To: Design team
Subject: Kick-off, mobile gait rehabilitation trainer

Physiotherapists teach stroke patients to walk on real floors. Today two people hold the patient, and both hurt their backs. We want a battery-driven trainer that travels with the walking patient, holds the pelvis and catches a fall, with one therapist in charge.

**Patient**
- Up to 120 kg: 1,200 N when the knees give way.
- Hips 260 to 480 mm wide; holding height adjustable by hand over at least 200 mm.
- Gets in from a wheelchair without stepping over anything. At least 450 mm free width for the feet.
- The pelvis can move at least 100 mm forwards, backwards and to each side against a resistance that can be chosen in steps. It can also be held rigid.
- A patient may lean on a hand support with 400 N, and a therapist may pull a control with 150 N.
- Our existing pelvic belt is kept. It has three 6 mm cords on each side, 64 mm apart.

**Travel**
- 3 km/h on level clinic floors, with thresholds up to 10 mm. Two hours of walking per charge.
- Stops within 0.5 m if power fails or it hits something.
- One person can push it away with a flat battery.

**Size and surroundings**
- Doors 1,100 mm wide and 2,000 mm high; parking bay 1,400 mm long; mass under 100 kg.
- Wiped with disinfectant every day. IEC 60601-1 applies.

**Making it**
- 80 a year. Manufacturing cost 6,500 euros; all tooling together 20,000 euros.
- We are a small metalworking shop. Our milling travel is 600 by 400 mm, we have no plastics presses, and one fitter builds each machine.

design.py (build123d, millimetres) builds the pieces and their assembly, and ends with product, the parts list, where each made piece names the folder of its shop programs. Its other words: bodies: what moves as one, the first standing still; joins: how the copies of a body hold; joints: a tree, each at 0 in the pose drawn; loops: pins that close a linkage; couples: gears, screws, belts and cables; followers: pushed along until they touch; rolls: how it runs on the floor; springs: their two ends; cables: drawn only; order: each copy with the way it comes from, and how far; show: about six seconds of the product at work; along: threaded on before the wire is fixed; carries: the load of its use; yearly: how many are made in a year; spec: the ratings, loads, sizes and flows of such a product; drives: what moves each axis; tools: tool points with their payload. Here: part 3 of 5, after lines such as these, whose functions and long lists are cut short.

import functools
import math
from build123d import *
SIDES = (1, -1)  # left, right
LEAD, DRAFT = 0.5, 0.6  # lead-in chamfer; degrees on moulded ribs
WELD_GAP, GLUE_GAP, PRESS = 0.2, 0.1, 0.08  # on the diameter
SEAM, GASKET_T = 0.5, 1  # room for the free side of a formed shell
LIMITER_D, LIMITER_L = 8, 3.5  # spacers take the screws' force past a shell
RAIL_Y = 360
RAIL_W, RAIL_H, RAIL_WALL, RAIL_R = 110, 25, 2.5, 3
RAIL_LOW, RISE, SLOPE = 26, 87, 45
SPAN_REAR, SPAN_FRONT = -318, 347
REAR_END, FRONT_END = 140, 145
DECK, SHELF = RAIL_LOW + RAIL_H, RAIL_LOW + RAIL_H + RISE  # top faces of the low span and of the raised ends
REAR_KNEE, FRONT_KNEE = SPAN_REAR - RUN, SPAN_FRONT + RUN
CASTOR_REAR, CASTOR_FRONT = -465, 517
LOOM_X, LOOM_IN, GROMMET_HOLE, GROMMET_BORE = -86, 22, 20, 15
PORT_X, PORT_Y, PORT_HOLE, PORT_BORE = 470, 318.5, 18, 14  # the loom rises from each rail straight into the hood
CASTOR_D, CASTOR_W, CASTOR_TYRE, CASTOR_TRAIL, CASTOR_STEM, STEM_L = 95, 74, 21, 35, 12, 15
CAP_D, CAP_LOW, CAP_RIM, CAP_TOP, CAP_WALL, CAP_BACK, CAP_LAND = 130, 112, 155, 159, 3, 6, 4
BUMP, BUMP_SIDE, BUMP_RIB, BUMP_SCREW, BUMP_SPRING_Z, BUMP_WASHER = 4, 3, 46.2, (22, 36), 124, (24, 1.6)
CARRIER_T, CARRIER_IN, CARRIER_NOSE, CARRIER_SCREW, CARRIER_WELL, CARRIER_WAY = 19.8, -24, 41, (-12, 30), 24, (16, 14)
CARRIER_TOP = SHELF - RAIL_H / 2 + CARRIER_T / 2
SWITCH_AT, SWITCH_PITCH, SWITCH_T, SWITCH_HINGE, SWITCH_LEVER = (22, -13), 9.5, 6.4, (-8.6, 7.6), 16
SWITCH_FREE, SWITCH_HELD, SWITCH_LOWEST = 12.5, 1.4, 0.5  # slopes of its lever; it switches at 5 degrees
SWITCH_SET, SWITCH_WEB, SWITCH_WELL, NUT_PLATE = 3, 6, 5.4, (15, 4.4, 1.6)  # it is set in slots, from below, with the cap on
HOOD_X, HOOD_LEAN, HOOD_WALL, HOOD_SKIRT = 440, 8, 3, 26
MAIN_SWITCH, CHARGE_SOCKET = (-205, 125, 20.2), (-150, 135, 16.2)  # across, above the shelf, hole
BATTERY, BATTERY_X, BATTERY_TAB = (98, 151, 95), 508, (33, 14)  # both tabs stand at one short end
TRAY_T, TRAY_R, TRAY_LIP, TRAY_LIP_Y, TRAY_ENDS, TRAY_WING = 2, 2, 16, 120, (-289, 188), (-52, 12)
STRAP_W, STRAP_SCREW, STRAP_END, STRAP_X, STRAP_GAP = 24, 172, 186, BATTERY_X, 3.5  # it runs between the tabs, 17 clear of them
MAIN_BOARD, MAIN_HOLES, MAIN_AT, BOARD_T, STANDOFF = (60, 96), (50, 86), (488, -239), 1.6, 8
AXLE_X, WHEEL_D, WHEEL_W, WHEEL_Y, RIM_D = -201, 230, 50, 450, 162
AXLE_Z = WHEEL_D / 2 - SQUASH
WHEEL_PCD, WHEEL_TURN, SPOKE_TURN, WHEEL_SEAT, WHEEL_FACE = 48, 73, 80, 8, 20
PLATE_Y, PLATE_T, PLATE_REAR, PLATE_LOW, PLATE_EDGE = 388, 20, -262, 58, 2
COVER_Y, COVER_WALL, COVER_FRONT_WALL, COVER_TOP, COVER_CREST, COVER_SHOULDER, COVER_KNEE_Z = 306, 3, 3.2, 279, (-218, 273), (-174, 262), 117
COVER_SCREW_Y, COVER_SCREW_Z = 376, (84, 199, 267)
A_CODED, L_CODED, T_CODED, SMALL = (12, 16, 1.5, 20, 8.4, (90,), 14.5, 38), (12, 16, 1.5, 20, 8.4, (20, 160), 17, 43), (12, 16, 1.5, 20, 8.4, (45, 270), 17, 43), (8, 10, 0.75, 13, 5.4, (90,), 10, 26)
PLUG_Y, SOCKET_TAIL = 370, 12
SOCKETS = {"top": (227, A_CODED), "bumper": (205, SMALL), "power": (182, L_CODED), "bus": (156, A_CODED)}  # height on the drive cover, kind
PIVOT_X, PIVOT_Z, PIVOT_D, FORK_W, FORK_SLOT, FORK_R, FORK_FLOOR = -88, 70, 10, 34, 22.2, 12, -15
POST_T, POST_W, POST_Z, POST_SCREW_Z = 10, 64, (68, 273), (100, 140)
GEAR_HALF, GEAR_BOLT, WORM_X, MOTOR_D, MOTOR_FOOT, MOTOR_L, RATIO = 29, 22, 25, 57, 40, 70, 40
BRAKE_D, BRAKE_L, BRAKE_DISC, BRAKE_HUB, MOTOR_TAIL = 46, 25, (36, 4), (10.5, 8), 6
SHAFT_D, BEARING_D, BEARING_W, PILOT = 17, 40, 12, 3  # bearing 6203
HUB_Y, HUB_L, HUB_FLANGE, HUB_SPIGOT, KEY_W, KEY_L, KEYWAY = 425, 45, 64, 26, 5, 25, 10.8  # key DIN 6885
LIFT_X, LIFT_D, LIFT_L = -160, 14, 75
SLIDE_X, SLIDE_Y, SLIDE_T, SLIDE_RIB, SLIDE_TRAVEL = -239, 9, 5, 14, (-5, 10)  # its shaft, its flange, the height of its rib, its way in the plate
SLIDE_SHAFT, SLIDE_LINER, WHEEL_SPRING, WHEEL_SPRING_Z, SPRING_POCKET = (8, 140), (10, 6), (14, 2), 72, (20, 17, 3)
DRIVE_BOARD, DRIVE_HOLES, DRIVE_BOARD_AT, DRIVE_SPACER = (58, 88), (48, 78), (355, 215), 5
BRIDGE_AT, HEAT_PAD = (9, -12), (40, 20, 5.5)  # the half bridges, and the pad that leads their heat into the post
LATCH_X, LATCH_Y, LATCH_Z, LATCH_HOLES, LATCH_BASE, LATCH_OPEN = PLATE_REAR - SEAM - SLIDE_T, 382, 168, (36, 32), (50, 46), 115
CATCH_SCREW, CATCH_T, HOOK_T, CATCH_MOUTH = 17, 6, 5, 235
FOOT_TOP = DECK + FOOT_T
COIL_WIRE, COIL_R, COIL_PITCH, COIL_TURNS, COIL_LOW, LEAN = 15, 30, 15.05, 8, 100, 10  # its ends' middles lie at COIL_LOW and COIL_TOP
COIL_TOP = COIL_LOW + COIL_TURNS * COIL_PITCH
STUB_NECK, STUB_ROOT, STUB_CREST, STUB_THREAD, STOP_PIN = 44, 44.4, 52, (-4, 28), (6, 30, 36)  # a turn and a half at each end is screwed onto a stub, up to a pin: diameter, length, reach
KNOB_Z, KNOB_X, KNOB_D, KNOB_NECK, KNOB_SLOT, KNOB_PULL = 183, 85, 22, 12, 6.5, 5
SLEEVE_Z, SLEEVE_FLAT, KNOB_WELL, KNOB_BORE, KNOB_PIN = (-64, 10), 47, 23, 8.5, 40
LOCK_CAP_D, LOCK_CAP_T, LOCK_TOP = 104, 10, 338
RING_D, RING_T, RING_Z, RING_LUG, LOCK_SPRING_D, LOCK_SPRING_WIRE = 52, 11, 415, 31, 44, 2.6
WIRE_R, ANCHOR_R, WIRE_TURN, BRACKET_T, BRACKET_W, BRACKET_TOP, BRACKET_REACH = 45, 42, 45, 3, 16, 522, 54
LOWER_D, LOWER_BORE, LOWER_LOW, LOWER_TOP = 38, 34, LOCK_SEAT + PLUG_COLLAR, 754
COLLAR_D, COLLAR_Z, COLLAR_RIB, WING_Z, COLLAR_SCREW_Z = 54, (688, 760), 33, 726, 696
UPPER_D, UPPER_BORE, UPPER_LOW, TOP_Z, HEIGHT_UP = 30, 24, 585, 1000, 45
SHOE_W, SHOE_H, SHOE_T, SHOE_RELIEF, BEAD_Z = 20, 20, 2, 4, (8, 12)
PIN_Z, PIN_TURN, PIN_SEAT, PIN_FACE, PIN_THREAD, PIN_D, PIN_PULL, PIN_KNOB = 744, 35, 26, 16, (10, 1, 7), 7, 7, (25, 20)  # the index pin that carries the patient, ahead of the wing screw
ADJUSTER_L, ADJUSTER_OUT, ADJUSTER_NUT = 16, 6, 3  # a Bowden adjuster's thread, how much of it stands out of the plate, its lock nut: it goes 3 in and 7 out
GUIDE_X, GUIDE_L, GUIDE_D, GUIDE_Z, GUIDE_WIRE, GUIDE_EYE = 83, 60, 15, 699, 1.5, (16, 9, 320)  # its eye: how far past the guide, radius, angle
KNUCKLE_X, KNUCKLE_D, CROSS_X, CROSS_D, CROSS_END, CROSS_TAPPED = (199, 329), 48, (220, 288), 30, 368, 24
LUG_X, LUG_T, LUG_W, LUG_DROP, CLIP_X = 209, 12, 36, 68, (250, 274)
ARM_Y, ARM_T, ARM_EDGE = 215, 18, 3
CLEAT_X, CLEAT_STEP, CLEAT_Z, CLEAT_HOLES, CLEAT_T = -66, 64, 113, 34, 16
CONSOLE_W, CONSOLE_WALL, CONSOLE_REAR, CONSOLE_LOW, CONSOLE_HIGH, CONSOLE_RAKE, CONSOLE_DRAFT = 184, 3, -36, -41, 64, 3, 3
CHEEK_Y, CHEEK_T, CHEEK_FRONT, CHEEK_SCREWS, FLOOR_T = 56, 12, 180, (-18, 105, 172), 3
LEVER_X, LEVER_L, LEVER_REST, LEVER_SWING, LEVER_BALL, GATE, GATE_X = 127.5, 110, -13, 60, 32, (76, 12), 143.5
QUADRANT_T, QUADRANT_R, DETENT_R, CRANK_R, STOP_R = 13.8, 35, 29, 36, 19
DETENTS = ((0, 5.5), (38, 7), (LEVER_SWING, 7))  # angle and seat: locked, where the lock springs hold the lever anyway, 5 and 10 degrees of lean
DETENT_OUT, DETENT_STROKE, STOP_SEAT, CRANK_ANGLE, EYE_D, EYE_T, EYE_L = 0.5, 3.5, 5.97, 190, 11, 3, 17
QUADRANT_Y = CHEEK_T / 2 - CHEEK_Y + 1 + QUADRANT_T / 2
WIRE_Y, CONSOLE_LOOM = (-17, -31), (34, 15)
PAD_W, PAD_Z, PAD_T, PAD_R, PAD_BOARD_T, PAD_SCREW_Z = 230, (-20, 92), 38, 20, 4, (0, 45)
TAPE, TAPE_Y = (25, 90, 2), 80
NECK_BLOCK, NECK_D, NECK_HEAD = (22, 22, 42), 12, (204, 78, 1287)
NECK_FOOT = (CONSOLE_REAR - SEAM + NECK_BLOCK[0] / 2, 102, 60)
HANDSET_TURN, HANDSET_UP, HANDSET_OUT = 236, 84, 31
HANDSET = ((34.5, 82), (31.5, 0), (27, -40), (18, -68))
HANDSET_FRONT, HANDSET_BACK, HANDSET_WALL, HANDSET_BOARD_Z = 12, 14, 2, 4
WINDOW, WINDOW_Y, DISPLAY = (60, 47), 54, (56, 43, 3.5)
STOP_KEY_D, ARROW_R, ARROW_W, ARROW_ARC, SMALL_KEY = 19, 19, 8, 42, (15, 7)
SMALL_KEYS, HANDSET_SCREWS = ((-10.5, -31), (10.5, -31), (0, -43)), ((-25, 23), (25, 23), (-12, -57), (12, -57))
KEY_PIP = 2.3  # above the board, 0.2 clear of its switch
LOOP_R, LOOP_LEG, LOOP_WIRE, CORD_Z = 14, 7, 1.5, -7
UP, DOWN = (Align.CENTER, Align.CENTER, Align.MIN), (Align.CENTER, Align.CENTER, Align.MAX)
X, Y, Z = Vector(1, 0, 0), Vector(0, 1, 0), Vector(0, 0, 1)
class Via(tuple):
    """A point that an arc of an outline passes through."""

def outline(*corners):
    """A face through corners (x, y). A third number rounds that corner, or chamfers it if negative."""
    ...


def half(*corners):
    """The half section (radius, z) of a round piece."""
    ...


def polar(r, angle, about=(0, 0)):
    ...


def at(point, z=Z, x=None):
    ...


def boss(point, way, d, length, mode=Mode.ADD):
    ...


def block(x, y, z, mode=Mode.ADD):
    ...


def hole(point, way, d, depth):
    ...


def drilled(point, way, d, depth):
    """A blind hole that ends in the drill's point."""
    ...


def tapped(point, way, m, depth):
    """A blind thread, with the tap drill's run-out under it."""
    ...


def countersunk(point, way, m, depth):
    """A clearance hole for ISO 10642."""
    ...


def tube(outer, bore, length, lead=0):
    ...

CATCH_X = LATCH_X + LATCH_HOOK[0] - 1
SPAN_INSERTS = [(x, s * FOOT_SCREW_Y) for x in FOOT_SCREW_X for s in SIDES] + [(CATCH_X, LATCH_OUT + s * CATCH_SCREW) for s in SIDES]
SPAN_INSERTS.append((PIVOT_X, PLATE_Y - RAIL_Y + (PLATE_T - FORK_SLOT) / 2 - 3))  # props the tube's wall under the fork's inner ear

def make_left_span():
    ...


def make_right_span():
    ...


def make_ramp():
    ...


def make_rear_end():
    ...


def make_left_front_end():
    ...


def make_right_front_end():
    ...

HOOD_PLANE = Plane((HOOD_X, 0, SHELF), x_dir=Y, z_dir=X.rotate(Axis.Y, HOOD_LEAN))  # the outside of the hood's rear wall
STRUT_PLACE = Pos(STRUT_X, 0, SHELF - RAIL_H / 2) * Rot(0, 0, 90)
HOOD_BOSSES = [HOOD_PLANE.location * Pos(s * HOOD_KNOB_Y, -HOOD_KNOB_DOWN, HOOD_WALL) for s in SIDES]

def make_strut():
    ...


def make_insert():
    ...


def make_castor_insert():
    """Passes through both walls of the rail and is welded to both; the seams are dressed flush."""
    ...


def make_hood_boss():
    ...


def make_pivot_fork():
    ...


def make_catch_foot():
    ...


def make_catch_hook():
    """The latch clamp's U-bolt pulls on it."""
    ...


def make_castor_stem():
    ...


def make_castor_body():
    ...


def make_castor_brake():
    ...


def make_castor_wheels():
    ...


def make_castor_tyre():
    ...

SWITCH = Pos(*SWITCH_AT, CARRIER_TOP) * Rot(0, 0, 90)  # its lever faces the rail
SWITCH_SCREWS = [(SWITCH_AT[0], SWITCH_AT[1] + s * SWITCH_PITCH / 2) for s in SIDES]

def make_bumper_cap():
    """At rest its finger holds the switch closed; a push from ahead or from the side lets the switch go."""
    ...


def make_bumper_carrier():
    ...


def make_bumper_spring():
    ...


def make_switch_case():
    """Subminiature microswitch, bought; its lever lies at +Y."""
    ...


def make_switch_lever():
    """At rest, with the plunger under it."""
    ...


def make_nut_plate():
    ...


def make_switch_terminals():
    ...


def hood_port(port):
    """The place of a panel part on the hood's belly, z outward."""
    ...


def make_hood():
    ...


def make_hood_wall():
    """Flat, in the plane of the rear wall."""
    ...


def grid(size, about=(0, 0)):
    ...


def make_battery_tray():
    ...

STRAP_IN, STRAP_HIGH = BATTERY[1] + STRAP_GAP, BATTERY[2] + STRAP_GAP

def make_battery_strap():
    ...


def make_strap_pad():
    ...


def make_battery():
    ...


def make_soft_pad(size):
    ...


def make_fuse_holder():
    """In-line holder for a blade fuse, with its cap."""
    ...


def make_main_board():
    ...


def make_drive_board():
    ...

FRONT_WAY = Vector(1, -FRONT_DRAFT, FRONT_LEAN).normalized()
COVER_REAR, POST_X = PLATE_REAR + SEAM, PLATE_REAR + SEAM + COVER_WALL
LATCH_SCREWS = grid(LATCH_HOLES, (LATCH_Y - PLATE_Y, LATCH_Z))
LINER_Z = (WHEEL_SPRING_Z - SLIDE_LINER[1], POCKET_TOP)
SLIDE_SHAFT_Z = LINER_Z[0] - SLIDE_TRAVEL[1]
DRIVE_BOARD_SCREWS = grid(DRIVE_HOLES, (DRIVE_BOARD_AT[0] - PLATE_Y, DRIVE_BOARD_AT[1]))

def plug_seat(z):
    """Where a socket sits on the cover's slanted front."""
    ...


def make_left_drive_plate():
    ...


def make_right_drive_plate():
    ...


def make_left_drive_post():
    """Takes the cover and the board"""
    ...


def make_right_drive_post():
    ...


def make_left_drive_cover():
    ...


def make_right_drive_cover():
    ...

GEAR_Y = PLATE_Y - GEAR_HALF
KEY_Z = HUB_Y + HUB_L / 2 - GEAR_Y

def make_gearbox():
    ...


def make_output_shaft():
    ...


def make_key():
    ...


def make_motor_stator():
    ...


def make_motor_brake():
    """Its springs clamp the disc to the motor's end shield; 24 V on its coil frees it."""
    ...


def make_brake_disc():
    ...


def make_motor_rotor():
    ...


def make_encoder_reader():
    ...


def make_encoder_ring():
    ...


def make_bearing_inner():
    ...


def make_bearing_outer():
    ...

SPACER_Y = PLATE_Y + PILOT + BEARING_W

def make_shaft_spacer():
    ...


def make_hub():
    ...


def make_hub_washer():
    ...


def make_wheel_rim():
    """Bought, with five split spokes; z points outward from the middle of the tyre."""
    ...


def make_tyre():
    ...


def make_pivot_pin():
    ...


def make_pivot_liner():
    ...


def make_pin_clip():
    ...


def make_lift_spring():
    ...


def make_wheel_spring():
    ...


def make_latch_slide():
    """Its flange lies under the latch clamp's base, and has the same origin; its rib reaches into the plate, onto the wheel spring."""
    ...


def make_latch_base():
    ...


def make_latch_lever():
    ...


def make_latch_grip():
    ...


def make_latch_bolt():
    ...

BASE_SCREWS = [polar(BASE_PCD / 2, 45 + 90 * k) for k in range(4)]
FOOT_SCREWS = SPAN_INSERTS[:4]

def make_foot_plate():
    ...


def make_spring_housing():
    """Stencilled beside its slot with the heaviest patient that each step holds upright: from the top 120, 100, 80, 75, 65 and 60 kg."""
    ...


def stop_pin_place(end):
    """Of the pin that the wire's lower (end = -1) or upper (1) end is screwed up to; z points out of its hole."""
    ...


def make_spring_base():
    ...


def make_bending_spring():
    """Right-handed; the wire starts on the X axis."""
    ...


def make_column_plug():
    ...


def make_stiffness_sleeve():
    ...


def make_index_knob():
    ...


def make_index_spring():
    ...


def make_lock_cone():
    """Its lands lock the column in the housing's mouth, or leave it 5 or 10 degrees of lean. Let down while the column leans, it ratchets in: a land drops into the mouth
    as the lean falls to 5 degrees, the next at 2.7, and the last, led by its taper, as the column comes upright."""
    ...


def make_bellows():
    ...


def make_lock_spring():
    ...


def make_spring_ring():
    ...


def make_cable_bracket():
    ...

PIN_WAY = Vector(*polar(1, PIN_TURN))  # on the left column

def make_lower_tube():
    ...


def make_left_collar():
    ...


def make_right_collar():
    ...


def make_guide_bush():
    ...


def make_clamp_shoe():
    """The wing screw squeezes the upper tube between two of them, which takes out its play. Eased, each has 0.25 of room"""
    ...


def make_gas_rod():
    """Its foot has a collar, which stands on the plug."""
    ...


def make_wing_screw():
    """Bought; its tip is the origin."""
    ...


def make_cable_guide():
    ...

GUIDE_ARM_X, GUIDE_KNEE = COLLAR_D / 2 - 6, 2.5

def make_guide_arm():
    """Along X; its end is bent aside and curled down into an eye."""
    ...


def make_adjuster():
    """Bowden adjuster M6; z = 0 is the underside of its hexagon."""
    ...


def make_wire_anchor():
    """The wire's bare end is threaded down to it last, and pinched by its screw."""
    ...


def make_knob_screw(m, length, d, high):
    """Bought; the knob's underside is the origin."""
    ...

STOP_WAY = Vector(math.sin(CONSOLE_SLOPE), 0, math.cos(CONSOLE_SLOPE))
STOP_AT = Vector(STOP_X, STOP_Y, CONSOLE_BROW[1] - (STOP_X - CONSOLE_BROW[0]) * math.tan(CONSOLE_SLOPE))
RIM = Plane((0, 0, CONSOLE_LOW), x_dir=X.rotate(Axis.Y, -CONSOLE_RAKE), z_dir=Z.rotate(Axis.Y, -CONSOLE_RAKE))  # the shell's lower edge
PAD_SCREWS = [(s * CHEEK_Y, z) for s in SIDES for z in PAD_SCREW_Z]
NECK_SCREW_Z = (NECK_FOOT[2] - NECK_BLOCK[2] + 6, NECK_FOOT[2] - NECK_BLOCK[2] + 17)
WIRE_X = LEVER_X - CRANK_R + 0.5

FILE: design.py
# The quadrant lies in its own XY plane, as it stands with the columns locked: its y is up.
ROD_WAY, ROD_SEAT = Vector(*polar(1, 90 - LEVER_REST)), 31
CRANK = polar(CRANK_R, CRANK_ANGLE)


def make_quadrant():
    t, rod = QUADRANT_T / 2, 90 - LEVER_REST
    with BuildPart() as quadrant:
        extrude(outline((*polar(QUADRANT_R, -10), 3), Via(polar(QUADRANT_R, LEVER_SWING / 2)), (*polar(QUADRANT_R, LEVER_SWING + 12), 3), (*polar(9, rod - 90, polar(ROD_SEAT, rod)), 0), (*polar(9, rod + 90, polar(ROD_SEAT, rod)), 0),
                        (*polar(CRANK_R + 7, CRANK_ANGLE - 10), 6), (*polar(CRANK_R + 7, CRANK_ANGLE + 10), 6), (*polar(29, -100), 10), (*polar(32, -67), 20), (*polar(32, -35), 10)), amount=t, both=True)
        hole((0, 0, -t), Z, 10.05, QUADRANT_T)
        hole((*CRANK, -t), Z, 5, QUADRANT_T)
        for angle, seat in DETENTS:
            hole((*polar(DETENT_R, angle), -t), Z, seat, QUADRANT_T)
        with BuildSketch(Plane.XY.offset(-t)):  # its ends are the lever's stops
            SlotArc(CenterArc((0, 0), STOP_R, -89.4, LEVER_SWING - 1.2), 6.4)
        extrude(amount=QUADRANT_T, mode=Mode.SUBTRACT)
        drilled(ROD_WAY * ROD_SEAT, -ROD_WAY, 6 + WELD_GAP, 10)
    return quadrant.part


ROD_L = LEVER_L - ROD_SEAT - LEVER_BALL / 2 + 3


def make_lever_rod():
    with BuildPart() as rod:
        revolve(half((0, -8), (3, -8, -LEAD), (3, 0), (5, 0), (5, ROD_L), (3.2, ROD_L), (3.2, ROD_L + 2), (4, ROD_L + 2), (4, ROD_L + 11, -0.8), (0, ROD_L + 11)), Axis.Z)
    return rod.part


def make_lever_pivot():
    """ISO 7379, 10 x 16; the shoulder's end is the origin."""
    with BuildPart() as screw:
        revolve(half((0, -13), (4, -13, -0.75), (4, -2.8), (3.125, -2.8), (3.125, 0), (5, 0, -0.3), (5, 14), (4.7, 14), (4.7, 16), (8, 16), (8, 23, -0.64), (0, 23)), Axis.Z)
        socket(23, 8, 4.2)
    return screw.part


def make_lever_ball():
    with BuildPart() as ball:
        with Locations((0, 0, LEVER_BALL / 2 - 3)):
            Sphere(LEVER_BALL / 2)
        split(bisect_by=Plane.XY, keep=Keep.TOP)
        hole((0, 0, 0), Z, 8, 12)
    return ball.part


DETENT_NOSE, DETENT_DEEP = (1 - DETENT_OUT + 5 - math.sqrt(5**2 - (seat / 2) ** 2) for _, seat in DETENTS[:2])  # how far its 10 mm ball stands out, in a small and in a large seat


def make_detent_body():
    with BuildPart() as body:
        revolve(half((0, -24), (8, -24, -1.28), (8, 0, -1.28), (4.94, 0), (4.94, -0.6), (5.05, -0.6), (5.05, -15), (0, -15)), Axis.Z)
        block((-8, 8), (-1.25, 1.25), (-24, -21), Mode.SUBTRACT)
    return body.part


def make_detent_ball():
    with BuildPart() as ball:
        with Locations((0, 0, DETENT_STROKE - 5)):
            Sphere(5)
    return ball.part


def make_stop_body():
    """Emergency stop button for a 22 mm hole, seated on z = 0."""
    with BuildPart() as body:
        revolve(half((0, -13), (11, -13), (11, 0), (14.75, 0), (14.75, 11, 1.2), (9.1, 11), (9.1, 5), (0, 5)), Axis.Z)
    return body.part


def make_stop_head():
    with BuildPart() as head:
        revolve(half((0, 10), (9.05, 10), (9.05, 20), (15, 20, 1.5), (15, 39, 9), (0, 39)), Axis.Z)
    return head.part


def make_stop_contacts():
    with BuildPart() as contacts:
        block((-14.5, 14.5), (-14.5, 14.5), (-19, -13))
        block((-5, 5), (-19, 19), (-47, -19))
    return contacts.part


def pad_outline(inset=0):
    low, high = PAD_Z
    return outline(*[(s * (PAD_W / 2 - inset), z, PAD_R - inset) for s, z in ((-1, low + inset), (1, low + inset), (1, high - inset), (-1, high - inset))])


def make_pad_board():
    with BuildPart() as board:
        extrude(pad_outline(1), amount=PAD_BOARD_T)
        for y, z in PAD_SCREWS:
            countersunk((y, z, 0), Z, 5, PAD_BOARD_T)
        for z in NECK_SCREW_Z:
            countersunk((NECK_FOOT[1], z, 0), Z, 4, PAD_BOARD_T)
    return board.part


def make_pad():
    with BuildPart() as pad:
        extrude(pad_outline(), amount=PAD_T, taper=3)
        fillet(pad.edges().group_by(Axis.Z)[-1], 12)
    return pad.part


def make_pad_tape():
    return make_soft_pad(TAPE)


def make_neck_block():
    w, d, h = NECK_BLOCK
    with BuildPart() as piece:
        Box(w, d, h, align=DOWN)
        fillet(piece.edges().filter_by(Axis.Z), 2)
        tapped((0, 0, 0), -Z, 10, 17)
        for z in NECK_SCREW_Z:
            hole((-w / 2, 0, z - NECK_FOOT[2]), X, 4, w)
    return piece.part


NECK_START = Vector(CROSS_X[0] + NECK_FOOT[0], NECK_FOOT[1], TOP_Z + NECK_FOOT[2])
NECK_PATH = Edge.make_spline([NECK_START + Z * 14, Vector(NECK_HEAD) - Z * 40], [Z, Z], scale=True)


def make_gooseneck():
    head = Vector(NECK_HEAD) - NECK_START
    with BuildPart() as neck:
        sweep(Face(Wire.make_circle(NECK_D / 2, Plane.XY.offset(14))), path=Pos(-NECK_START) * NECK_PATH)
        boss((0, 0, -15), Z, 10, 15)
        boss((0, 0, 0), Z, NECK_D + 3, 14.5)
        boss(head - Z * 40.5, Z, NECK_D + 2, 30)
        with Locations(Location(head)):
            Sphere(18)
        block((head.X - 20, head.X + 20), (head.Y - 20, head.Y + 20), (head.Z + 11, head.Z + 20), Mode.SUBTRACT)
        boss(head + Z * 11, Z, 6, 9)
    return neck.part


# ---------------------------------------------------------------- handset; y is up, z toward the user
def handset_outline(inset=0):
    (a, b, c, d) = HANDSET
    side = [(d[0] - inset, d[1] + inset, 8 - inset), (c[0] - inset, c[1], 60), (b[0] - inset, b[1], 200), (a[0] - inset, a[1] - inset, 6 - inset)]
    return outline(*side, *[(-p[0], *p[1:]) for p in reversed(side)])


def key_outline(kind, grow=0):
    if kind == "stop":
        return Face(Wire.make_circle(STOP_KEY_D / 2 + grow))
    if kind == "small":
        (w, h), r = SMALL_KEY, SMALL_KEY[1] / 2 + grow
        x = (w - h) / 2
        return outline((-x, -r), (x, -r), Via((x + r, 0)), (x, r), (-x, r), Via((-x - r, 0)))
    r, a = ARROW_W / 2 + grow, ARROW_ARC / 2
    return outline(polar(ARROW_R + r, -a), Via((ARROW_R + r, 0)), polar(ARROW_R + r, a), Via(polar(r, a + 90, polar(ARROW_R, a))), polar(ARROW_R - r, a), Via((ARROW_R - r, 0)), polar(ARROW_R - r, -a), Via(polar(r, -a - 90, polar(ARROW_R, -a))))


KEYS = [("stop", Pos(0, 0))] + [("arrow", Rot(0, 0, 90 * k)) for k in range(4)] + [("small", Pos(*p)) for p in SMALL_KEYS]
CEILING = HANDSET_FRONT - HANDSET_WALL


def make_handset_front():
    with BuildPart() as front:
        extrude(handset_outline(), amount=HANDSET_FRONT)
        fillet(front.edges().group_by(Axis.Z)[-1], 2)
        extrude(handset_outline(HANDSET_WALL), amount=CEILING, mode=Mode.SUBTRACT)
        with BuildSketch(Plane.XY.offset(HANDSET_FRONT)):
            with Locations((0, WINDOW_Y)):
                RectangleRounded(WINDOW[0] + 0.4, WINDOW[1] + 0.4, 2.2)
        extrude(amount=-1, mode=Mode.SUBTRACT)
        block((-DISPLAY[0] / 2, DISPLAY[0] / 2), (WINDOW_Y - DISPLAY[1] / 2, WINDOW_Y + DISPLAY[1] / 2), (0, HANDSET_FRONT), Mode.SUBTRACT)
        for kind, place in KEYS:
            extrude(place * key_outline(kind, 0.3), amount=HANDSET_FRONT, mode=Mode.SUBTRACT)
        for x, y in HANDSET_SCREWS:
            boss((x, y, HANDSET_BOARD_Z), Z, 5.5, CEILING - HANDSET_BOARD_Z)
            hole((x, y, HANDSET_BOARD_Z), Z, 1.7, 7)
    return front.part


def make_handset_back():
    under, top = HANDSET_BOARD_Z - BOARD_T, HANDSET[0][1]
    with BuildPart() as back:
        extrude(handset_outline(), amount=-HANDSET_BACK)
        fillet(back.edges().group_by(Axis.Z)[0], 2.5)
        extrude(handset_outline(HANDSET_WALL), amount=HANDSET_WALL - HANDSET_BACK, mode=Mode.SUBTRACT)
        for x, y in HANDSET_SCREWS:
            boss((x, y, 1 - HANDSET_BACK), Z, 7, HANDSET_BACK - 1 + under)
            hole((x, y, -HANDSET_BACK), Z, 4.8, HANDSET_BACK - 3)
            hole((x, y, -HANDSET_BACK), Z, 2.5, HANDSET_BACK + under)
        hole((0, HANDSET[3][1], CORD_Z), Y, 7, HANDSET_WALL)
        for s in SIDES:
            block((s * LOOP_R - 3, s * LOOP_R + 3), (top - 9, top - 1), (1 - HANDSET_BACK, -1))
            hole((s * LOOP_R, top, -4), -Y, LOOP_WIRE + 2 * GLUE_GAP, LOOP_LEG)
    return back.part


def make_handset_window():
    with BuildPart() as window:
        with BuildSketch():
            RectangleRounded(*WINDOW, 2)
        extrude(amount=1)
    return window.part


def make_handset_board():
    with BuildPart() as board:
        extrude(handset_outline(HANDSET_WALL + 0.5), amount=BOARD_T)
        for x, y in HANDSET_SCREWS:
            hole((x, y, 0), Z, 2.2, BOARD_T)
    return board.part


def make_display():
    with BuildPart() as display:
        Box(*DISPLAY, align=UP)
    return display.part


def key_cap(kind):
    """A silicone key; its thin skirt stands on the board and gives, and its pip presses the switch."""
    skirt = CEILING - HANDSET_BOARD_Z
    with BuildPart() as cap:
        extrude(key_outline(kind, 0.9), amount=skirt)
        extrude(key_outline(kind), amount=skirt + HANDSET_WALL + 1.5)
        fillet(cap.edges().group_by(Axis.Z)[-1], 1)
        extrude(key_outline(kind, 0.3), amount=skirt - 1, mode=Mode.SUBTRACT)
        boss((ARROW_R if kind == "arrow" else 0, 0, KEY_PIP), Z, 3, skirt - KEY_PIP)
    return cap.part


def make_stop_key():
    return key_cap("stop")


def make_arrow_key():
    return key_cap("arrow")


def make_small_key():
    return key_cap("small")


def make_handset_loop():
    with BuildPart() as loop:
        with BuildLine() as path:
            Line((-LOOP_R, -LOOP_LEG), (-LOOP_R, 0))
            ThreePointArc((-LOOP_R, 0), (0, LOOP_R), (LOOP_R, 0))
            Line((LOOP_R, 0), (LOOP_R, -LOOP_LEG))
        with BuildSketch(Plane((-LOOP_R, -LOOP_LEG, 0), z_dir=Y)):
            Circle(LOOP_WIRE / 2)
        sweep(path=path.line)
    return loop.part


def make_cord_relief():
    with BuildPart() as relief:
        revolve(half((2.1, -4), (3.3, -4), (4.1, -HANDSET_WALL), (3.5, -HANDSET_WALL), (3.5, 0), (5, 0), (5, 16), (3.5, 24), (2.1, 24)), Axis.Z)
    return relief.part


CRADLE_FOOT = 11 - HANDSET_UP


def make_cradle():
    low, back = HANDSET[3][1], -HANDSET_BACK
    with BuildPart() as cradle:
        extrude(Plane.XY.offset(back - 3) * handset_outline(-3.3), amount=HANDSET_BACK + HANDSET_FRONT + 6)
        split(bisect_by=Plane.XZ, keep=Keep.TOP)
        block((-9, 9), (CRADLE_FOOT, CRADLE_FOOT + 22), (-HANDSET_OUT - 9, back - 1))
        extrude(Plane.XY.offset(back) * handset_outline(-0.3), amount=HANDSET_BACK + HANDSET_FRONT + 0.3, mode=Mode.SUBTRACT)
        extrude(handset_outline(2), amount=2 * HANDSET_FRONT, mode=Mode.SUBTRACT)
        block((-6, 6), (low - 6, low + 4), (back + 1, 2 * HANDSET_FRONT), Mode.SUBTRACT)
        block((-10, 10), (low - 0.3, low), (back, back + 1))  # the handset stands on this ledge
        hole((0, CRADLE_FOOT, -HANDSET_OUT), Y, 7, 13)
    return cradle.part


# ---------------------------------------------------------------- standard parts
SOCKET_AF = {2: 1.5, 3: 2, 4: 2.5, 5: 3, 6: 4, 8: 5, 10: 6}


def socket(top, m, depth):
    extrude(Plane.XY.offset(top) * outline(*[polar(SOCKET_AF[m] / math.sqrt(3), 60 * k) for k in range(6)]), amount=-depth, mode=Mode.SUBTRACT)


@functools.cache
def make_screw(name):
    """By its standard's name, such as ISO4762 M4x12."""
    kind, size = name.split()
    m, length = (float(v) for v in size.lstrip("M").split("x"))
    r, tip = m / 2, [(0, -length), (m / 2, -length, -0.1 * m)]
    with BuildPart() as screw:
        if kind == "TAPPING":
            revolve(half((0, -length), (0.1 * m, -length), (r, 0.8 * m - length), (r, 0), (0.95 * m, 0), (0.95 * m, 0.8 * m, 0.4 * m), (0, 0.8 * m)), Axis.Z)
        else:
            d = {2: 3.8, 3: 5.5, 4: 7, 5: 8.5, 6: 10, 8: 13, 10: 16}[m]
            dome = (0.95 if m < 6 else 0.875) * m
            head, top = {"ISO4762": ([(r, 0), (d / 2, 0), (d / 2, m, -0.1 * m)], m), "ISO10642": ([(r, -0.62 * m), (1.12 * m, 0)], 0), "ISO4026": ([(r, 0)], 0),
                         "ISO7380": ([(r, 0), (dome, 0), (dome, 0.08 * m), Via((0.74 * dome, 0.38 * m)), (0.4 * dome, 0.55 * m)], 0.55 * m)}[kind]
            revolve(half(*tip, *head, (0, top)), Axis.Z)
            socket(top, m, 0.4 * m)
    return screw.part


def make_shoulder_screw(d, length, m, thread, head, high):
    """ISO 7379; the shoulder's end is the origin."""
    with BuildPart() as screw:
        revolve(half((0, -thread), (m / 2, -thread, -LEAD), (m / 2, 0), (d / 2, 0), (d / 2, length), (head / 2, length), (head / 2, length + high, -LEAD), (0, length + high)), Axis.Z)
        socket(length + high, m, high / 2)
    return screw.part


def make_nut(m, flats, high):
    with BuildPart() as nut:
        with BuildSketch():
            RegularPolygon(flats / 2, 6, major_radius=False)
            Circle(m / 2, mode=Mode.SUBTRACT)
        extrude(amount=high)
    return nut.part


def make_heat_insert(m, length):
    with BuildPart() as insert:
        Cylinder((m + 1) / 2, length, align=DOWN)
        Hole(m / 2)
    return insert.part


def make_dowel(d, length):
    with BuildPart() as dowel:
        revolve(half((0, 0), (d / 2, 0, -LEAD), (d / 2, length, -LEAD), (0, length)), Axis.Z)
    return dowel.part


def make_spring_pin(d, length):
    """ISO 8752, as it sits in its hole."""
    with BuildPart() as pin:
        revolve(half((0.3 * d, -length), (d / 2, -length, -0.1 * d), (d / 2, 0, -0.1 * d), (0.3 * d, 0)), Axis.Z)
        block((-0.06 * d, 0.06 * d), (-d, 0), (-length, 0), Mode.SUBTRACT)
    return pin.part


def make_limiter():
    return tube(LIMITER_D, 5.2, LIMITER_L)


def make_grommet(panel, d=GROMMET_HOLE, bore_d=GROMMET_BORE, lip=3):
    r, bore = d / 2, bore_d / 2
    with BuildPart() as grommet:
        revolve(half((bore, 2.5, 1), (r + lip, 2.5, 1.5), (r + lip, 0), (r, 0), (r, -panel), (r + 1.5, -panel), (r, -panel - 2), (bore, -panel - 2)), Axis.Z)
    return grommet.part


def make_panel_socket(kind):
    """Seated on z = 0."""
    m, panel, _, flange, core, keys, *_ = kind
    with BuildPart() as piece:
        revolve(half((0, -SOCKET_TAIL), (panel / 2, -SOCKET_TAIL, -LEAD), (panel / 2, 0), (flange / 2, 0), (flange / 2, 3, -LEAD), (m / 2, 3), (m / 2, -4), (core / 2, -4), (core / 2, 2), (0, 2)), Axis.Z)
        with Locations(*[Location((*polar(core / 2, angle), -4), angle) for angle in keys]):
            Box(1.6, 1, 6, align=UP, mode=Mode.SUBTRACT)  # keyways
    return piece.part


def make_cable_plug(kind, cable):
    """Moulded on its lead, with a coupling screw and a ring round its neck."""
    m, _, _, _, core, keys, d, length = kind
    r, bore, neck = d / 2, core / 2 + 0.05, cable / 2 + 1.5
    with BuildPart() as plug:
        revolve(half((bore, -3.5), (m / 2, -3.5), (m / 2, 3), (r, 3, -LEAD), (r, 13, -LEAD), (r - 1, 13), (neck + 0.5, length - 7), (neck + 1.2, length - 7), (neck + 1.2, length - 3), (neck, length - 3), (neck, length),
                     (cable / 2 + 0.2, length), (cable / 2 + 0.2, 14), (0, 14), (0, 2), (bore, 2)), Axis.Z)
        with Locations(*[Location((*polar(bore, angle), -3.5), angle) for angle in keys]):
            Box(1.4, 0.8, 5.5, align=UP)  # keys
    return plug.part


def make_main_switch():
    with BuildPart() as switch:
        revolve(half((0, -22), (10, -22), (10, 0), (11.5, 0), (11.5, 2, 1), (8, 2), (8, 5, 2), (0, 5)), Axis.Z)
        for s in SIDES:
            block((s * 4 - 0.4, s * 4 + 0.4), (-2.4, 2.4), (-30, -22))
    return switch.part


# ---------------------------------------------------------------- places
def column(s, z=0, turn=0):
    return Pos(0, s * RAIL_Y, z) * Rot(0, 0, turn)


def outboard(s, z=0):
    """On a column, with the piece's +Y turned outward."""
    return column(s, z, 90 - 90 * s)


def wire_side(s, z=0):
    return column(s, z, s * WIRE_TURN)


def along_side(s, x=0):
    return at((x, s * RAIL_Y, TOP_Z), X, -Z)


def drive(s, x, y, z, way=Z, x_dir=None):
    """On a drive; y counts outward from its plate's inner face, and so does the way's."""
    way = Vector(way)
    return at((x, s * (PLATE_Y + y), z), (way.X, s * way.Y, way.Z), x_dir)

def axle(s, y):
    return at((AXLE_X, s * y, AXLE_Z), s * Y, X.rotate(Axis.Y, -WHEEL_TURN))


def motor(s, z=0):
    return Pos(AXLE_X + WORM_X, s * GEAR_Y, AXLE_Z + MOTOR_FOOT + z)


def latch(s):
    return Pos(LATCH_X, s * LATCH_Y, LATCH_Z)


def plug_place(s, name, out=GASKET_T):
    return drive(s, *(plug_seat(SOCKETS[name][0]) + FRONT_WAY * out), FRONT_WAY)


def plug_places(*names, out=GASKET_T):
    return [plug_place(s, name, out) for s in SIDES for name in names]


def knob_place(s, x=0):
    return at((SLEEVE_FLAT + x, s * RAIL_Y, KNOB_Z), X)


def pin_place(s):
    way = Vector(PIN_WAY.X, s * PIN_WAY.Y)
    return column(s, PIN_Z) * at(way * PIN_SEAT, way, Z)


def cleats(s, x=0, out=0):
    return at((CLEAT_X + x, s * (ARM_Y + ARM_T / 2 + out), TOP_Z + CLEAT_Z), s * Y, -s * X)


def guide_place(s):
    return at((CROSS_X[0], s * (ARM_Y + ARM_T / 2), TOP_Z), s * Y, X)


FLIP = Rot(180, 0, 0)
CORNERS = [(s, end) for s in SIDES for end in (1, -1)]  # left front, left rear, right front, right rear
CASTORS = [Pos(CASTOR_FRONT if end > 0 else CASTOR_REAR, s * RAIL_Y, 0) for s, end in CORNERS]
BUMPERS = [Pos(FRONT_KNEE + FRONT_END - CAP_BACK if end > 0 else REAR_KNEE - REAR_END + CAP_BACK, s * RAIL_Y, 0) * Rot(0, 0, 90 - 90 * end) for s, end in CORNERS]
CASTOR_AXLE = Pos(-CASTOR_TRAIL, 0, CASTOR_D / 2) * Rot(90, 0, 0)
LOW_MID, HIGH_MID = DECK - RAIL_H / 2, SHELF - RAIL_H / 2
HOOD = Pos(HOOD_X, 0, SHELF)
TRAY_TOP = SHELF + TRAY_T
CONSOLE = Pos(CROSS_X[0], 0, TOP_Z)
FLOOR = CONSOLE * RIM.offset(-FLOOR_T).location  # the console floor's underside
QUADRANT = CONSOLE * at((LEVER_X, QUADRANT_Y, 0), -Y, X)
ROD = QUADRANT * at(ROD_WAY * ROD_SEAT, ROD_WAY)
CHEEK_FACE = CHEEK_T / 2 - CHEEK_Y  # the right cheek's inner face
DETENT = CONSOLE * at((LEVER_X + DETENT_R, CHEEK_FACE + DETENT_OUT, 0), Y)
STOP = CONSOLE * at(STOP_AT + STOP_WAY * GASKET_T, STOP_WAY, Y)
PAD_BOARD = CONSOLE * at((CONSOLE_REAR - SEAM - PAD_BOARD_T, 0, 0), X, Y)
LUG = at((LUG_X, RAIL_Y, TOP_Z), X, Y)
FACING = Vector(*polar(1, HANDSET_TURN))
HANDSET_PLACE = at(Vector(NECK_HEAD) + Z * HANDSET_UP + FACING * HANDSET_OUT, FACING, Z.cross(FACING))
DRIVE_BOARD_X = POST_X + POST_T + DRIVE_SPACER
GUIDE_ARM_Z = GUIDE_Z + GUIDE_D / 2 + GUIDE_WIRE / 2
ARM_KNOB_L = 25
MOTOR_END = MOTOR_L + BRAKE_L
ADJUSTERS = [wire_side(s, BRACKET_TOP) * Pos(WIRE_R, 0, 0) for s in SIDES] + [FLOOR * Pos(WIRE_X, y) * FLIP for y in WIRE_Y]  # on their plates, z toward the sheath
LEAD_D = {"top": 4, "bumper": 3, "power": 6.5, "bus": 5}

# Every screw on a castor, bumper, wheel, hub, gearbox, journal, keeper, cross bar, latch or lever, each set screw and each index plunger goes in with medium threadlocker.
SCREWS = {
    "Carrier screw": "ISO7380 M5x16", "Switch screw": "ISO4762 M2x16", "Strap screw": "ISO7380 M8x20", "Main board screw": "ISO4762 M3x6", "Catch screw": "ISO10642 M8x25",
    "Gearbox screw": "ISO10642 M6x30", "Post screw": "ISO10642 M5x30", "Cover screw": "ISO10642 M4x12", "Latch screw": "ISO7380 M5x8", "Slide screw": "ISO4026 M4x4",
    "Drive board screw": "ISO4762 M3x14", "Encoder screw": "ISO4762 M3x10", "Hub screw": "ISO10642 M6x20", "Wheel screw": "ISO10642 M6x20", "Foot screw": "ISO10642 M8x25",
    "Base screw": "ISO10642 M8x16", "Ring screw": "ISO4026 M5x6", "Bracket screw": "ISO7380 M5x10", "Collar screw": "ISO4026 M5x8", "Keeper screw": "ISO7380 M6x10",
    "Journal screw": "ISO4762 M6x16", "Cross screw": "ISO7380 M10x25", "Lug screw": "ISO4762 M4x30", "Braid screw": "ISO7380 M4x10", "Clip screw": "ISO7380 M4x10", "Guide screw": "ISO10642 M3x12",
    "Cleat screw": "ISO10642 M5x30", "Cheek screw": "ISO4026 M6x12", "Floor screw": "ISO7380 M4x12", "Pad screw": "ISO10642 M5x16", "Neck screw": "ISO10642 M4x16", "Block screw": "ISO10642 M4x30", "Handset screw": "TAPPING 2.2x13",
}


def screws(name, places):
    return [place * make_screw(SCREWS[name]) for place in places]


def copies(piece, places):
    return [place * piece for place in places]


def pair(piece, place):
    return [place(s) * piece for s in SIDES]


if __name__ == "__main__":
    assembly = Compound(children=[
        Pos(0, RAIL_Y, LOW_MID) * make_left_span(),  # Left span-1
        Pos(0, -RAIL_Y, LOW_MID) * make_right_span(),  # Right span-1
        *copies(make_ramp(), [Pos(SPAN_FRONT if end > 0 else SPAN_REAR, s * RAIL_Y, LOW_MID) * Rot(0, 0, 90 - 90 * end) * Rot(0, -SLOPE, 0) for s, end in CORNERS]),  # Ramp
        *pair(make_rear_end(), lambda s: Pos(REAR_KNEE, s * RAIL_Y, HIGH_MID) * Rot(0, 0, 180)),  # Rear end
        Pos(FRONT_KNEE, RAIL_Y, HIGH_MID) * make_left_front_end(),  # Left front end-1
        Pos(FRONT_KNEE, -RAIL_Y, HIGH_MID) * make_right_front_end(),  # Right front end-1
        STRUT_PLACE * make_strut(),  # Strut-1
        *copies(make_insert(), [Pos(x, s * (RAIL_Y + y), RAIL_LOW) for s in SIDES for x, y in SPAN_INSERTS] + [Pos(STRAP_X, s * STRAP_SCREW, SHELF - RAIL_H) for s in SIDES]),  # Insert
        *copies(make_castor_insert(), [c * Pos(0, 0, SHELF - RAIL_H) for c in CASTORS]),  # Castor insert
        *copies(make_hood_boss(), HOOD_BOSSES),  # Hood boss
        *pair(make_pivot_fork(), lambda s: drive(s, PIVOT_X, PLATE_T / 2, PIVOT_Z, Z, X)),  # Pivot fork
        *pair(make_catch_foot(), lambda s: Pos(CATCH_X, s * LATCH_Y, DECK)),  # Catch foot
        *pair(make_catch_hook(), lambda s: at((CATCH_X, s * LATCH_Y + HOOK_T / 2, DECK + CATCH_T), -Y, X)),  # Catch hook
        *screws("Catch screw", [Pos(x, s * (RAIL_Y + y), DECK + CATCH_T) for s in SIDES for x, y in SPAN_INSERTS[4:6]]),  # Catch screw
        *copies(make_grommet(RAIL_WALL), [Pos(LOOM_X, s * (RAIL_Y - LOOM_IN), DECK) for s in SIDES]),  # Grommet
        *pair(make_grommet(RAIL_WALL, PORT_HOLE, PORT_BORE, 2), lambda s: Pos(PORT_X, s * PORT_Y, SHELF)),  # Port grommet
        *copies(make_castor_stem(), CASTORS),  # Castor stem
        *copies(make_castor_body(), CASTORS),  # Castor body
        *copies(make_castor_brake(), CASTORS),  # Castor brake
        *copies(make_castor_wheels(), [c * CASTOR_AXLE for c in CASTORS]),  # Castor wheels
        *copies(make_castor_tyre(), [c * CASTOR_AXLE * Rot(turn, 0, 0) * Pos(0, 0, CASTOR_W / 2 - CASTOR_TYRE) for c in CASTORS for turn in (0, 180)]),  # Castor tyre
        *copies(make_bumper_carrier(), BUMPERS),  # Bumper carrier
        *screws("Carrier screw", [b * Pos(CARRIER_SCREW[0], s * CARRIER_SCREW[1], SHELF - RAIL_H) * FLIP for b in BUMPERS for s in SIDES]),  # Carrier screw
        *copies(make_switch_case(), [b * SWITCH for b in BUMPERS]),  # Bumper switch
        *copies(make_switch_terminals(), [b * SWITCH for b in BUMPERS]),  # Switch terminals
        *copies(make_switch_lever(), [b * SWITCH * Pos(*SWITCH_HINGE) * Rot(0, 0, SWITCH_HELD - SWITCH_FREE) * Pos(*SWITCH_HINGE).inverse() for b in BUMPERS]),  # Switch lever
        *copies(make_nut_plate(), [b * SWITCH * Pos(0, 0, SWITCH_T) for b in BUMPERS]),  # Nut plate
        *copies(tube(5, 2.2, 0.3), [b * Pos(*p, CARRIER_TOP - SWITCH_WEB) * FLIP for b in BUMPERS for p in SWITCH_SCREWS]),  # Switch washer
        *screws("Switch screw", [b * Pos(*p, CARRIER_TOP - SWITCH_WEB - 0.3) * FLIP for b in BUMPERS for p in SWITCH_SCREWS]),  # Switch screw
        *copies(make_bumper_spring(), [b * at((CARRIER_WELL, 0, BUMP_SPRING_Z), X) for b in BUMPERS]),  # Bumper spring
        *copies(make_bumper_cap(), BUMPERS),  # Bumper cap
        *copies(make_heat_insert(5, 10), [b * Pos(BUMP_SCREW[0], s * BUMP_SCREW[1], CARRIER_TOP + 0.1) * FLIP for b in BUMPERS for s in SIDES]),  # Cap insert
        *copies(make_shoulder_screw(6, 20, 5, 9.5, 10, 4.5), [b * Pos(BUMP_SCREW[0], s * BUMP_SCREW[1], CARRIER_TOP + 0.1) * FLIP for b in BUMPERS for s in SIDES]),  # Cap screw
        *copies(tube(12, 6.4, BUMP_WASHER[1]), [b * Pos(BUMP_SCREW[0], s * BUMP_SCREW[1], CARRIER_TOP - CARRIER_T - 0.1) for b in BUMPERS for s in SIDES]),  # Cap washer
        Pos(BATTERY_X, 0, SHELF) * make_battery_tray(),  # Battery tray-1
        *pair(make_battery(), lambda s: Pos(BATTERY_X, s * BATTERY[1] / 2, TRAY_TOP) * Rot(0, 0, 90 - 90 * s)),  # Battery
        Pos(STRAP_X, 0, TRAY_TOP) * make_battery_strap(),  # Battery strap-1
        Pos(STRAP_X, 0, TRAY_TOP) * make_strap_pad(),  # Strap pad-1
        Pos(STRAP_X, 0, TRAY_TOP + STRAP_HIGH + TRAY_T) * make_fuse_holder(),  # Main fuse-1
        *screws("Strap screw", [Pos(STRAP_X, s * STRAP_SCREW, TRAY_TOP + TRAY_T) for s in SIDES]),  # Strap screw
        *copies(tube(4.2, 3, STANDOFF), [Pos(x, y, SHELF) for x, y in grid(MAIN_HOLES, MAIN_AT)]),  # Standoff
        Pos(*MAIN_AT, SHELF + STANDOFF) * make_main_board(),  # Main board-1
        *screws("Main board screw", [Pos(x, y, SHELF + STANDOFF + BOARD_T) for x, y in grid(MAIN_HOLES, MAIN_AT)]),  # Main board screw
        HOOD * make_hood(),  # Hood-1
        HOOD_PLANE.location * make_hood_wall(),  # Hood wall-1
        *copies(make_knob_screw(5, 12, 16, 9), [place * Pos(0, 0, -HOOD_WALL) * FLIP for place in HOOD_BOSSES]),  # Hood knob
        HOOD * hood_port(MAIN_SWITCH).location * make_main_switch(),  # Main switch-1
        HOOD * hood_port(CHARGE_SOCKET).location * make_panel_socket(T_CODED),  # Charge socket-1
        HOOD * hood_port(CHARGE_SOCKET).location * Pos(0, 0, -HOOD_WALL - 0.08) * FLIP * make_nut(16, 19, 3),  # Charge nut-1
        Pos(0, PLATE_Y, 0) * make_left_drive_plate(),  # Left drive plate-1
        Pos(0, -PLATE_Y, 0) * make_right_drive_plate(),  # Right drive plate-1
        Pos(0, PLATE_Y, 0) * make_left_drive_post(),  # Left drive post-1
        Pos(0, -PLATE_Y, 0) * make_right_drive_post(),  # Right drive post-1
        Pos(0, PLATE_Y, 0) * make_left_drive_cover(),  # Left drive cover-1
        Pos(0, -PLATE_Y, 0) * make_right_drive_cover(),  # Right drive cover-1
        *screws("Post screw", [drive(s, POST_X + POST_T / 2, PLATE_T, z, Y) for s in SIDES for z in POST_SCREW_Z]),  # Post screw
        *screws("Cover screw", [drive(s, COVER_REAR, COVER_SCREW_Y - PLATE_Y, z, -X) for s in SIDES for z in COVER_SCREW_Z]),  # Cover screw
        *copies(make_panel_socket(A_CODED), plug_places("top", "bus")),  # Drive socket
        *copies(make_panel_socket(L_CODED), plug_places("power")),  # Power socket
        *copies(make_panel_socket(SMALL), plug_places("bumper")),  # Bumper socket
        *copies(tube(20, 16, GASKET_T), plug_places("top", "power", "bus", out=0)),  # Socket gasket
        *copies(tube(13, 10, GASKET_T), plug_places("bumper", out=0)),  # Small gasket
        *copies(make_nut(16, 19, 3), [p * FLIP for p in plug_places("top", "power", "bus", out=-COVER_FRONT_WALL)]),  # Socket nut
        *copies(make_nut(10, 13, 2.5), [p * FLIP for p in plug_places("bumper", out=-COVER_FRONT_WALL)]),  # Small nut
        *copies(make_cable_plug(A_CODED, LEAD_D["bus"]), plug_places("top", "bus")),  # Drive plug
        *copies(make_cable_plug(L_CODED, LEAD_D["power"]), plug_places("power")),  # Power plug
        *copies(make_cable_plug(SMALL, LEAD_D["bumper"]), plug_places("bumper")),  # Bumper plug
        *pair(make_gearbox(), lambda s: Pos(AXLE_X, s * GEAR_Y, AXLE_Z)),  # Gearbox
        *pair(make_output_shaft(), lambda s: axle(s, GEAR_Y)),  # Output shaft
        *pair(make_motor_stator(), motor),  # Motor stator
        *pair(make_motor_rotor(), motor),  # Motor rotor
        *pair(make_motor_brake(), lambda s: motor(s, MOTOR_L)),  # Motor brake
        *pair(make_brake_disc(), lambda s: motor(s, MOTOR_L + 0.05)),  # Brake disc
        *pair(make_encoder_reader(), lambda s: motor(s, MOTOR_END)),  # Encoder reader
        *pair(make_encoder_ring(), lambda s: motor(s, MOTOR_END + 1.5)),  # Encoder ring
        *screws("Encoder screw", [motor(s, MOTOR_END + 4) * Pos(0, k * 13, 0) for s in SIDES for k in SIDES]),  # Encoder screw
        *screws("Gearbox screw", [drive(s, x, PLATE_T, z, Y) for s in SIDES for x, z in grid((2 * GEAR_BOLT, 2 * GEAR_BOLT), (AXLE_X, AXLE_Z))]),  # Gearbox screw
        *pair(make_bearing_inner(), lambda s: axle(s, PLATE_Y + PILOT)),  # Bearing inner ring
        *pair(make_bearing_outer(), lambda s: axle(s, PLATE_Y + PILOT)),  # Bearing outer ring
        *pair(make_shaft_spacer(), lambda s: axle(s, SPACER_Y)),  # Shaft spacer
        *pair(make_key(), lambda s: axle(s, GEAR_Y) * Pos(SHAFT_D / 2 - 3, 0, KEY_Z)),  # Key
        *pair(make_hub(), lambda s: axle(s, HUB_Y)),  # Hub
        *pair(make_hub_washer(), lambda s: axle(s, HUB_Y + HUB_L)),  # Hub washer
        *screws("Hub screw", [axle(s, HUB_Y + HUB_L + 5) for s in SIDES]),  # Hub screw
        *pair(make_wheel_rim(), lambda s: axle(s, WHEEL_Y)),  # Wheel rim
        *pair(make_tyre(), lambda s: at((AXLE_X, s * WHEEL_Y, AXLE_Z), s * Y, -Z)),  # Tyre
        *screws("Wheel screw", [axle(s, WHEEL_Y + WHEEL_FACE) * Pos(*polar(WHEEL_PCD / 2, 90 * k)) for s in SIDES for k in range(4)]),  # Wheel screw
        *copies(tube(6, 3.2, DRIVE_SPACER), [drive(s, POST_X + POST_T, y, z, X) for s in SIDES for y, z in DRIVE_BOARD_SCREWS]),  # Board spacer
        *pair(make_drive_board(), lambda s: at((DRIVE_BOARD_X, s * DRIVE_BOARD_AT[0], DRIVE_BOARD_AT[1]), X, Y)),  # Drive board
        *pair(make_soft_pad(HEAT_PAD), lambda s: at((POST_X + POST_T, s * DRIVE_BOARD_AT[0], DRIVE_BOARD_AT[1] + BRIDGE_AT[1]), -X, Y)),  # Heat pad
        *screws("Drive board screw", [drive(s, DRIVE_BOARD_X + BOARD_T, y, z, X) for s in SIDES for y, z in DRIVE_BOARD_SCREWS]),  # Drive board screw
        *copies(make_pivot_liner(), [drive(s, PIVOT_X, y, PIVOT_Z, way) for s in SIDES for y, way in ((0, Y), (PLATE_T, -Y))]),  # Pivot liner
        *pair(make_pivot_pin(), lambda s: drive(s, PIVOT_X, (PLATE_T - FORK_W) / 2, PIVOT_Z, Y)),  # Pivot pin
        *pair(make_pin_clip(), lambda s: drive(s, PIVOT_X, (PLATE_T + FORK_W) / 2 + 0.25, PIVOT_Z, Y, -Z)),  # Pin clip
        *pair(make_lift_spring(), lambda s: drive(s, LIFT_X, PLATE_T / 2, DECK)),  # Lift spring
        *pair(make_wheel_spring(), lambda s: drive(s, SLIDE_X, SLIDE_Y, WHEEL_SPRING_Z)),  # Wheel spring
        *copies(tube(SLIDE_LINER[0], SLIDE_SHAFT[0] + 0.04, SLIDE_LINER[1], 0.2), [drive(s, SLIDE_X, SLIDE_Y, z) for s in SIDES for z in LINER_Z]),  # Slide liner
        *pair(make_dowel(*SLIDE_SHAFT), lambda s: drive(s, SLIDE_X, SLIDE_Y, SLIDE_SHAFT_Z)),  # Slide shaft
        *pair(make_latch_slide(), lambda s: latch(s) * Rot(90 - 90 * s, 0, 0)),  # Latch slide
        *screws("Slide screw", [drive(s, SLIDE_X, SLIDE_Y - SLIDE_SHAFT[0] / 2 - 4, LATCH_Z, -Y) for s in SIDES]),  # Slide screw
        *pair(make_latch_base(), latch),  # Latch base
        *pair(make_latch_lever(), latch),  # Latch lever
        *pair(make_latch_grip(), latch),  # Latch grip
        *pair(make_latch_bolt(), latch),  # Latch bolt
        *screws("Latch screw", [drive(s, LATCH_X - 3, y, z, -X) for s in SIDES for y, z in LATCH_SCREWS]),  # Latch screw
        *pair(make_foot_plate(), lambda s: column(s, DECK)),  # Foot plate
        *screws("Foot screw", [column(s, FOOT_TOP) * Pos(*p) for s in SIDES for p in FOOT_SCREWS]),  # Foot screw
        *screws("Base screw", [column(s, DECK) * Pos(*p) * FLIP for s in SIDES for p in BASE_SCREWS]),  # Base screw
        *pair(make_spring_housing(), lambda s: column(s, FOOT_TOP)),  # Spring housing
        *pair(make_spring_base(), lambda s: column(s, FOOT_TOP)),  # Spring base
        *pair(make_bending_spring(), lambda s: column(s, COIL_LOW)),  # Bending spring
        *pair(make_column_plug(), lambda s: column(s, COIL_TOP)),  # Column plug
        *copies(make_spring_pin(*STOP_PIN[:2]), [column(s) * stop_pin_place(end) for s in SIDES for end in (-1, 1)]),  # Coil stop
        *pair(make_stiffness_sleeve(), lambda s: column(s, KNOB_Z)),  # Stiffness sleeve
        *pair(make_index_knob(), knob_place),  # Index knob
        *pair(make_index_spring(), lambda s: knob_place(s, KNOB_WELL)),  # Index spring
        *pair(make_shoulder_screw(6, KNOB_PIN, 5, 9.5, 10, 4.5), knob_place),  # Index screw
        *pair(make_lock_cone(), wire_side),  # Lock cone
        *pair(make_wire_anchor(), lambda s: wire_side(s, LOCK_TOP) * Pos(ANCHOR_R, 0, 0)),  # Wire anchor
        *pair(make_bellows(), column),  # Bellows
        *pair(make_lock_spring(), lambda s: column(s, LOCK_TOP)),  # Lock spring
        *pair(make_spring_ring(), lambda s: wire_side(s, RING_Z)),  # Spring ring
        *screws("Ring screw", [wire_side(s, RING_Z + RING_T / 2) * at((0, LOWER_D / 2 + 6, 0), Y) for s in SIDES]),  # Ring screw
        *pair(make_cable_bracket(), lambda s: wire_side(s, RING_Z)),  # Cable bracket
        *screws("Bracket screw", [wire_side(s, RING_Z + RING_T / 2) * at((RING_LUG + BRACKET_T, 0, 0), X) for s in SIDES]),  # Bracket screw
        *copies(make_adjuster(), [place * Pos(0, 0, ADJUSTER_OUT) for place in ADJUSTERS]),  # Adjuster
        *copies(make_nut(6, 10, ADJUSTER_NUT), ADJUSTERS),  # Adjuster nut
        *pair(make_lower_tube(), lambda s: outboard(s, LOWER_LOW)),  # Lower tube
        column(1) * make_left_collar(),  # Left collar-1
        column(-1) * make_right_collar(),  # Right collar-1
        *screws("Collar screw", [column(s, COLLAR_SCREW_Z) * at((k * (LOWER_D / 2 + 8), 0, 0), k * X) for s in SIDES for k in SIDES]),  # Collar screw
        *pair(make_wing_screw(), lambda s: at((0, s * (RAIL_Y + UPPER_D / 2 + SHOE_T), WING_Z), s * Y, Z.rotate(Axis.Y, 8))),  # Wing screw
        *pair(make_guide_bush(), outboard),  # Guide bush
        *copies(make_clamp_shoe(), [outboard(s, WING_Z) * Rot(0, 0, turn) for s in SIDES for turn in (0, 180)]),  # Clamp shoe
        *pair(make_guide_arm(), lambda s: Pos(GUIDE_ARM_X, s * RAIL_Y, GUIDE_ARM_Z)),  # Guide arm
        *pair(make_cable_guide(), lambda s: at((GUIDE_X, s * RAIL_Y, GUIDE_Z), X)),  # Cable guide
        *pair(make_gas_rod(), column),  # Gas spring rod
